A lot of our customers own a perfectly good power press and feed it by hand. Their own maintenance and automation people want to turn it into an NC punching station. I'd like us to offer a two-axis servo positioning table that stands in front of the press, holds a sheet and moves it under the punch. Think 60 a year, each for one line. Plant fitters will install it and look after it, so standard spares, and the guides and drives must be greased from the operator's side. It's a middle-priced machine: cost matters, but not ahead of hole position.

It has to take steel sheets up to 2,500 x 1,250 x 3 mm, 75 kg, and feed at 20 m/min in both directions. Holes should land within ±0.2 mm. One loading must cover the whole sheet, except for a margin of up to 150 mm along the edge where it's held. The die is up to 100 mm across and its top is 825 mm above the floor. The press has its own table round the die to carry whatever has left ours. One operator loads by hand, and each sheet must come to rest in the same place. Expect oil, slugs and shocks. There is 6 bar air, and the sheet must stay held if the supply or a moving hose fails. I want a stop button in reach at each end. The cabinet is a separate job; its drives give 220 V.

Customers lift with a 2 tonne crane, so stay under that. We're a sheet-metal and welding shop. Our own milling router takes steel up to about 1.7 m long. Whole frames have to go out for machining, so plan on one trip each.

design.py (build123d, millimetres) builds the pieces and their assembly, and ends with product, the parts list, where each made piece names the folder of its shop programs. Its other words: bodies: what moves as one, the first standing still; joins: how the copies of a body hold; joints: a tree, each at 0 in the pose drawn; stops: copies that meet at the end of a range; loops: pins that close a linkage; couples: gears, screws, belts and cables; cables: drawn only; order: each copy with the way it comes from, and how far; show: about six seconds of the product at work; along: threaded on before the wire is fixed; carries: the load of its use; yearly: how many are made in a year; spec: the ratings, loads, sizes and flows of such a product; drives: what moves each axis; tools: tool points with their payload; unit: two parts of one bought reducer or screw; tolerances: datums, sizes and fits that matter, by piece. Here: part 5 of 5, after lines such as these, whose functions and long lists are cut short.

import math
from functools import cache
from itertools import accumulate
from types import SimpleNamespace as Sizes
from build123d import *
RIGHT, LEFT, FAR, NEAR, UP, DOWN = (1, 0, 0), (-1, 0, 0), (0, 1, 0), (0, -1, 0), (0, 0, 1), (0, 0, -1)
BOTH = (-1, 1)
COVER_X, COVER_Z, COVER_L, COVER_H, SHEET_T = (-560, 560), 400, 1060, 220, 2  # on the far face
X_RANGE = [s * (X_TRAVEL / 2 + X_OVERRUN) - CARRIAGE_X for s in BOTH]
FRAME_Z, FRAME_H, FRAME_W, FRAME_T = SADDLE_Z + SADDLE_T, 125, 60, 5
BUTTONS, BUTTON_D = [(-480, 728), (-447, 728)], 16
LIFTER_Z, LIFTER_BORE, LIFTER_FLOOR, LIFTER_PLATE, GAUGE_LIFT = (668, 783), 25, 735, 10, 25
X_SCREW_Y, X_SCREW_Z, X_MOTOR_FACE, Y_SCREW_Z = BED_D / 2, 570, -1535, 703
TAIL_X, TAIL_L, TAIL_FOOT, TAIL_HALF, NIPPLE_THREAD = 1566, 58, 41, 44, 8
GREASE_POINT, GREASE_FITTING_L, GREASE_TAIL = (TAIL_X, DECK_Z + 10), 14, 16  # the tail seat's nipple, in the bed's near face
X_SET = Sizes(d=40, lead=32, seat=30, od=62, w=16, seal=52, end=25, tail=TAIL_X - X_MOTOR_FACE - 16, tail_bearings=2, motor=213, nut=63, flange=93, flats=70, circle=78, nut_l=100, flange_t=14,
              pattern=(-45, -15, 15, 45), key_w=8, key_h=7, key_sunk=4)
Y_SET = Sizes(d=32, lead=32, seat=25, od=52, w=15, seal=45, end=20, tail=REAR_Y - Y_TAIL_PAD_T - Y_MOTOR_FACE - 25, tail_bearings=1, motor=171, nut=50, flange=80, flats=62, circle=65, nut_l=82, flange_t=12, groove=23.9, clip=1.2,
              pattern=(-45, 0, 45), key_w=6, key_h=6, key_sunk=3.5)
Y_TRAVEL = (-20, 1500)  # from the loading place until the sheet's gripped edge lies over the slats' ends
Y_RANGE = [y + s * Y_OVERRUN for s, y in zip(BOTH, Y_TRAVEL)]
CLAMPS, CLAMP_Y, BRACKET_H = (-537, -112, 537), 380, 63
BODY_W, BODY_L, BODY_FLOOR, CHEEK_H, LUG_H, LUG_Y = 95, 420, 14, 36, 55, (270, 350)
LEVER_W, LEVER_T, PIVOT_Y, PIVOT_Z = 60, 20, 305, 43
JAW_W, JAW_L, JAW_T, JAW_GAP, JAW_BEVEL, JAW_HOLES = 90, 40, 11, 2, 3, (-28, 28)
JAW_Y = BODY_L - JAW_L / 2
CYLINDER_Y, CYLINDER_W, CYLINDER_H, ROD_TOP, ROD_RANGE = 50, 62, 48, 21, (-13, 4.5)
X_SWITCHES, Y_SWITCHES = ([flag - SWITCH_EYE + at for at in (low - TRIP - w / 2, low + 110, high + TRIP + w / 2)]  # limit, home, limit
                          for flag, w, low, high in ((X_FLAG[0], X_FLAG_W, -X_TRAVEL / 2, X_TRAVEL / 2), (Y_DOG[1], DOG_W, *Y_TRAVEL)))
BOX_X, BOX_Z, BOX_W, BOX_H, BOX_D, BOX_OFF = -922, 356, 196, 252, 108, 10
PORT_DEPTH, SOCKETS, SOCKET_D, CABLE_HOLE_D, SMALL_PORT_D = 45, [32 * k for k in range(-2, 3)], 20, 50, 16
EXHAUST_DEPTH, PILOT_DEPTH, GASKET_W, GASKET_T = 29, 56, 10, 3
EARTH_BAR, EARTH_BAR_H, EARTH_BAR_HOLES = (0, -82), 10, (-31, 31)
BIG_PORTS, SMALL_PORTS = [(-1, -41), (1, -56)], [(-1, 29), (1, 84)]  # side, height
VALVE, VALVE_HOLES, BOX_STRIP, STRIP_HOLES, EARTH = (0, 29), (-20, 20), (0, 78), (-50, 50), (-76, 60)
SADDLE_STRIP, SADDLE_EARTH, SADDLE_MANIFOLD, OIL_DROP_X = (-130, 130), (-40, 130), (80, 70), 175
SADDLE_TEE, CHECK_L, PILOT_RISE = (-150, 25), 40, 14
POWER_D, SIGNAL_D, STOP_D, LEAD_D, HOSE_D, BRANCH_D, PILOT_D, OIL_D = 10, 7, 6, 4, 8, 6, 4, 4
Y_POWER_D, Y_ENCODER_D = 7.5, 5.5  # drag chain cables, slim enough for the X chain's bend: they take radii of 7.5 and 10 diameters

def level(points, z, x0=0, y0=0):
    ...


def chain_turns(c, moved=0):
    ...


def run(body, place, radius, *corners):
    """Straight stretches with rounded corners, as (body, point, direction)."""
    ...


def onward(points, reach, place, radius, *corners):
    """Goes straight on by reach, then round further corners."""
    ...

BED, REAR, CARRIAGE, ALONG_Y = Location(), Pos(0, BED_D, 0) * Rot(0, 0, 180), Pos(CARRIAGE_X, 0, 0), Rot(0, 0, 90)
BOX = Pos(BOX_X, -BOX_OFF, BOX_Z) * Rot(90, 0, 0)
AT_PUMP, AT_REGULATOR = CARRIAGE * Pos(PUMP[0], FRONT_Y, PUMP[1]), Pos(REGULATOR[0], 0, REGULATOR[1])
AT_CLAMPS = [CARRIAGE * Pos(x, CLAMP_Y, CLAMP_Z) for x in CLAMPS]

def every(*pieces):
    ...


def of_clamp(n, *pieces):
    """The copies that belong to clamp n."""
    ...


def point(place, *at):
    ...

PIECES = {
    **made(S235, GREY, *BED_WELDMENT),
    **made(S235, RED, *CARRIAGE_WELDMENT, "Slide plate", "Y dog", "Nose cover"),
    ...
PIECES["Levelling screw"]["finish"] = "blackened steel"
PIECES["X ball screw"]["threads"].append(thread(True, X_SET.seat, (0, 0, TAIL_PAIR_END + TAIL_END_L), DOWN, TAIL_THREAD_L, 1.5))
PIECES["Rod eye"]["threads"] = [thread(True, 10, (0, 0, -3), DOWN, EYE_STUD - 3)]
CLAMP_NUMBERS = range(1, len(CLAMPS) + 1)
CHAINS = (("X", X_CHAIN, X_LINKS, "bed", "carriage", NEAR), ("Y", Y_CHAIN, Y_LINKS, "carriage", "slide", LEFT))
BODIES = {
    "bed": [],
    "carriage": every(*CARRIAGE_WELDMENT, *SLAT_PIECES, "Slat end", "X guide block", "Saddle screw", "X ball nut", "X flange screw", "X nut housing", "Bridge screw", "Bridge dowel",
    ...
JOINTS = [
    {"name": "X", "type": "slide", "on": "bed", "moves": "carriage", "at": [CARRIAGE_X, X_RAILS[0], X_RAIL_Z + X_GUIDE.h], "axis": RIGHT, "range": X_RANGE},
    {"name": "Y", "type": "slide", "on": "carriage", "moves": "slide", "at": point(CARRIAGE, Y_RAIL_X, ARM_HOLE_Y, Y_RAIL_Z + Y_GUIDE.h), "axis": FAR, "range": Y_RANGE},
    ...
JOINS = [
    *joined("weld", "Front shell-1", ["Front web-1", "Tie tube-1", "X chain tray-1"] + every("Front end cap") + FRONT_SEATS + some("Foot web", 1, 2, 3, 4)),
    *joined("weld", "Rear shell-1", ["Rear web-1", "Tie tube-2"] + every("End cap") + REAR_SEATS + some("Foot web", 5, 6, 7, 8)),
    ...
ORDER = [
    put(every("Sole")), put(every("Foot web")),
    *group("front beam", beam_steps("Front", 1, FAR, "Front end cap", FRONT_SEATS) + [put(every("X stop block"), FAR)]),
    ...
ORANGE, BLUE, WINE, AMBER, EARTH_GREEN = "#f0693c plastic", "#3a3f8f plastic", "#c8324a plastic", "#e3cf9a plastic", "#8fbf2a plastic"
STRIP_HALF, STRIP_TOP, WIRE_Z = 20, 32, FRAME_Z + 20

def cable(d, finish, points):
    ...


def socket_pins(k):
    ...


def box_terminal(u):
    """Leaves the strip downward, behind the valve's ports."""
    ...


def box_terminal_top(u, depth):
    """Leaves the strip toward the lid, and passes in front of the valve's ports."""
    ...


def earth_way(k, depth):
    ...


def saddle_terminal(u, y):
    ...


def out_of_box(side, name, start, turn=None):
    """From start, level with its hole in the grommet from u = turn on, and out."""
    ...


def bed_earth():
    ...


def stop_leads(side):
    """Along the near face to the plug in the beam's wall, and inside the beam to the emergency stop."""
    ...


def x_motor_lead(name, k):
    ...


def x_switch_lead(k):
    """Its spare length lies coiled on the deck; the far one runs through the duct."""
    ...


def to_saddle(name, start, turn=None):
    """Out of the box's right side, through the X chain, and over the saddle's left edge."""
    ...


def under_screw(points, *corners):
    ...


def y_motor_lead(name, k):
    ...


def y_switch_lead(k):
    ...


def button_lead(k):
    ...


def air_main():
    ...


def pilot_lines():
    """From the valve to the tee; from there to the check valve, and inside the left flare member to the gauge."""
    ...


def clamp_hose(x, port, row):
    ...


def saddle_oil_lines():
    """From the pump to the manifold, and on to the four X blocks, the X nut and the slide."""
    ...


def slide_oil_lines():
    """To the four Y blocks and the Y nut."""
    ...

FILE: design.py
# Supplies come from the control cabinet, which is left out, by the five sockets under the junction box:
#   1  X servo driver, 3 x 220 V, 6 A, 17 A peak  -> X motor, 4 x 1.5 mm2 screened (orange)
#   2  X driver's encoder input, 5 V 0.2 A        -> X encoder, screened pairs (blue)
#   3  24 V 2 A fused supply, inputs, outputs and both stop channels -> terminal strip, and from there: clamp valve (two outputs, 3 W), pressure switch,
#      both emergency stops (4 cores each), three X switches (two limits, home), and a 12-core cable to the carriage's strip for three Y switches and both buttons
#   4  Y driver's encoder input, 5 V 0.2 A        -> Y encoder (serial), screened drag chain cable 4 x 0.25 mm2, through the X chain
#   5  Y servo driver, 3 x 220 V, 4 A, 12 A peak  -> Y motor, screened drag chain cable 4 x 0.75 mm2, through the X chain
# Each servo lead has its plug at the motor and crimped ends at the box, and is threaded with these ends first.
# Stop: the two mushrooms on the bed, the one on the control desk and the gate switch of the fence lie in series on two channels of the cabinet's safety relay.
#   It blocks the press clutch and has both drivers brake at peak torque; after 0.2 s it opens their contactor, and the drivers' braking resistors short the motors.
#   A limit switch or low air pressure brakes them likewise. Both axes are level, so the motors have no holding brakes; they have no fans.
# The two buttons on the carriage close and open the clamps; the controller heeds them only while both axes stand.
# Earth: the earth pins of sockets 1 and 5 go to the earth bar, and from it a 4 mm2 lead each to the earth screws of box, bed and carriage.
#   The cabinet's own earth lead goes on the screw under the box, so that no plug breaks it.
# Air, 6 bar: coupling plug -> inlet valve -> regulator -> clamp valve, which exhausts through the box's right side.
#   To close: valve -> both chains -> check valve -> manifold -> three cylinders. The check valve keeps the jaws shut if a hose or the supply fails.
#   To open: valve -> X chain -> tee -> the check valve's pilot, and the gauge's cylinder. So the gauge stands only while the jaws are open, and sinks, throttled, once they grip.
CABLES = [
    cable(POWER_D, ORANGE, x_motor_lead("power", 0)), cable(SIGNAL_D, BLUE, x_motor_lead("encoder", 1)),
    cable(Y_POWER_D, ORANGE, y_motor_lead("power", 0)), cable(Y_ENCODER_D, BLUE, y_motor_lead("encoder", 1)),
    cable(SIGNAL_D, "black rubber", run("bed", BOX, 30, *box_terminal(27), (0, -70, PORT_DEPTH), socket_pins(2))),
    cable(SIGNAL_D, "black rubber", under_screw(to_saddle("signal", box_terminal(36)), *saddle_terminal(0, None))),
    *[cable(LEAD_D, finish, x_switch_lead(k)) for k, finish in enumerate((ORANGE, BLUE, ORANGE))],
    *[cable(LEAD_D, ORANGE, y_switch_lead(k)) for k in range(len(Y_SWITCHES))],
    *[cable(LEAD_D, ORANGE, button_lead(k)) for k in range(len(BUTTONS))],
    *[cable(STOP_D, "black rubber", lead) for side in BOTH for lead in stop_leads(side)],
    cable(LEAD_D, "black rubber", run("bed", BOX, 14, (3, VALVE[1] + 11, 80), (3, BOX_STRIP[1], 80), (3, BOX_STRIP[1], SHEET_T + STRIP_TOP))),
    cable(LEAD_D, "black rubber", onward(out_of_box(-1, "pressure", box_terminal_top(-21, 70), -62), 35, AT_REGULATOR, 14, (0, -65, -58), (0, -65, -22))),
    *[cable(LEAD_D, EARTH_GREEN, run("bed", BOX, 13, *earth_way(k - 2, 37), (SOCKETS[k], EARTH_BAR[1], 37), (*socket_pins(k)[:2], 37))) for k in (0, 4)],
    cable(LEAD_D, EARTH_GREEN, run("bed", BOX, 13, *earth_way(0, 34), (-10, -40, 16), (EARTH[0], -10, 4.5), (EARTH[0], EARTH[1] - 6, 4.5))),
    cable(LEAD_D, EARTH_GREEN, bed_earth()),
    cable(LEAD_D, EARTH_GREEN, under_screw(to_saddle("earth", earth_way(1, 28), 60), (SADDLE_EARTH[0], None, FRAME_Z + 6), (SADDLE_EARTH[0], SADDLE_TEE[1], FRAME_Z + 12),
                                           *level([(0, -30), (0, -6)], FRAME_Z + 2.5, *SADDLE_EARTH))),
    cable(HOSE_D, ORANGE, onward(run("bed", AT_REGULATOR, 30, (44, -35, 0), (50, -35, 0)), 15, BOX, 60, *[(u, VALVE[1], PORT_DEPTH) for u in (-BOX_W / 2 - 20, VALVE[0] - 30)])),
    cable(HOSE_D, "black rubber", run("bed", BOX, 26, *[(VALVE[0] + u, VALVE[1], EXHAUST_DEPTH) for u in (30, 62)], *[(u, SMALL_PORTS[1][1], PORT_DEPTH) for u in (62, BOX_W / 2 + 2)])),
    *[cable(PILOT_D, BLUE, line) for line in pilot_lines()],
    cable(HOSE_D, WINE, air_main()),
    *[cable(BRANCH_D, ORANGE, clamp_hose(x, port, row)) for x, port, row in zip(CLAMPS, (1, 0, 2), (320, 332, 325))],
    *[cable(OIL_D, AMBER, line) for line in saddle_oil_lines() + slide_oil_lines()],
    # Grease for the X tail's seat: down behind the tail pad's edge, and through the front beam to its nipple
    cable(OIL_D, AMBER, run("bed", BED, 30, (TAIL_X, X_SCREW_Y - TAIL_HALF - GREASE_FITTING_L, X_SCREW_Z), (TAIL_X, 720, X_SCREW_Z),
                            *[(GREASE_POINT[0], y, GREASE_POINT[1]) for y in (700, GREASE_TAIL)])),
]


def feed(start, end, seconds, steps):
    """A straight move of X and Y; both drag chains roll along."""
    moves, rest = [], {axis: chain_turns(c) for axis, c, *_ in CHAINS}
    for k in range(1, steps + 1):
        x, y = (a + (b - a) * k / steps for a, b in zip(start, end))
        links = {f"{axis} link {j + 1}": round(turn - rest[axis][j], 3) for (axis, c, *_), moved in zip(CHAINS, (x, -y))
                 for j, turn in enumerate(chain_turns(c, moved)) if c.lying <= j < c.links - 1}
        moves.append({"move": {"X": x, "Y": y, **links}, "seconds": seconds / steps, "steady": True})
    return moves


def grip(stroke, **also):
    return {"move": {**{f"clamp {n}": stroke for n in CLAMP_NUMBERS}, **also}, "seconds": 0.4}


def thrust(torque, s):
    """Newtons at the nut, at 90% efficiency."""
    return round(torque * 2000 * math.pi / s.lead * 0.9, -1)


FEED_SPEED = 333  # mm/s: 20 m/min
PAYLOAD = 75  # kg: a steel sheet of 2500 x 1250 x 3

product = {
    "name": "Two-axis linear servo positioning table (CNC sheet feeder for a punch press)",
    "yearly": 60,
    "pieces": PIECES,
    "bodies": BODIES,
    "joins": JOINS,
    "joints": JOINTS,
    "stops": [*[{"joint": "X", "at": at, "between": ["X dog-1", f"X buffer-{k}"]} for k, at in enumerate(X_RANGE, 1)],
              *[{"joint": "Y", "at": at, "between": ["Y dog-1", f"Buffer-{k}"]} for k, at in enumerate(Y_RANGE, 1)],
              *[{"joint": "gauge", "at": at, "between": every("Gauge piston", "Gauge cylinder")} for at in (0, GAUGE_LIFT)],
              *[{"joint": f"clamp {n}", "at": ROD_RANGE[0], "between": of_clamp(n, "Piston rod", "Clamp cylinder")} for n in CLAMP_NUMBERS],
              *[{"joint": f"clamp {n}", "at": ROD_RANGE[1], "between": of_clamp(n, "Jaw insert")} for n in CLAMP_NUMBERS]],
    "loops": [*[{"between": [f"piston {n}", f"lever {n}"], "type": "slot", "along": FAR, "at": point(at, 0, CYLINDER_Y, PIVOT_Z), "axis": RIGHT} for n, at in enumerate(AT_CLAMPS, 1)],
              *[{"between": [f"{axis} link {c.links}", mover], "at": point(links[-1], 0, 0, 0), "axis": way} for axis, c, links, _, mover, way in CHAINS]],
    "couples": [{"follows": f"{a} spindle", "drive": a, "ratio": -360 / s.lead, "between": [f"{a} ball screw-1", f"{a} ball nut-1"], "unit": True} for a, s in (("X", X_SET), ("Y", Y_SET))],
    "drives": [{"joint": "X", "by": ["X motor-1", "X motor rotor-1"], "rated": thrust(10, X_SET), "peak": thrust(28, X_SET), "speed": FEED_SPEED},
               {"joint": "Y", "by": ["Y motor-1", "Y motor rotor-1"], "rated": thrust(5, Y_SET), "peak": thrust(15, Y_SET), "speed": FEED_SPEED},
               {"joint": "gauge", "by": every("Gauge cylinder", "Gauge piston"), "rated": 250, "peak": 250, "speed": 100},
               *[{"joint": f"clamp {n}", "by": of_clamp(n, "Clamp cylinder", "Piston rod"), "rated": 1120, "peak": 1120, "speed": 100} for n in CLAMP_NUMBERS]],
    "tools": [{"on": "Jaw insert-3", "at": point(AT_CLAMPS[1], 0, JAW_Y, BODY_FLOOR + JAW_T), "payload_kg": PAYLOAD}],  # three clamps share the sheet, and the balls bear its weight
    "cables": CABLES,
    "order": ORDER,
    "show": [grip(ROD_RANGE[0], gauge=GAUGE_LIFT), grip(0), {"move": {"gauge": 0}, "seconds": 0.4},
             *feed((0, 0), (-700, 700), 2.1, 42), *feed((-700, 700), (100, Y_TRAVEL[1]), 2.4, 48), *feed((100, Y_TRAVEL[1]), (600, 1000), 1.5, 30)],
    # Supports and nut housings are lined up with the rails first; their dowel holes are then reamed through both pieces
    "tolerances": {"together": [["X drive housing", "Motor pad"], ["X tail pedestal", "Tail pad"], ["X nut housing", "Nut bridge"], ["Y tail plate", "Y tail pad"],
                                ["Y nut housing", "Slide plate"], ["Dovetail bar", "Slide plate"]]},
    "carries": [{"on": every("Middle slat"), "newtons": round(9.81 * PAYLOAD)}],  # the outer slats carry their share too
    "spec": {"grams": 1550000,
             "volts": 220, "watts": 2500},  # what the two drivers give the motors
}
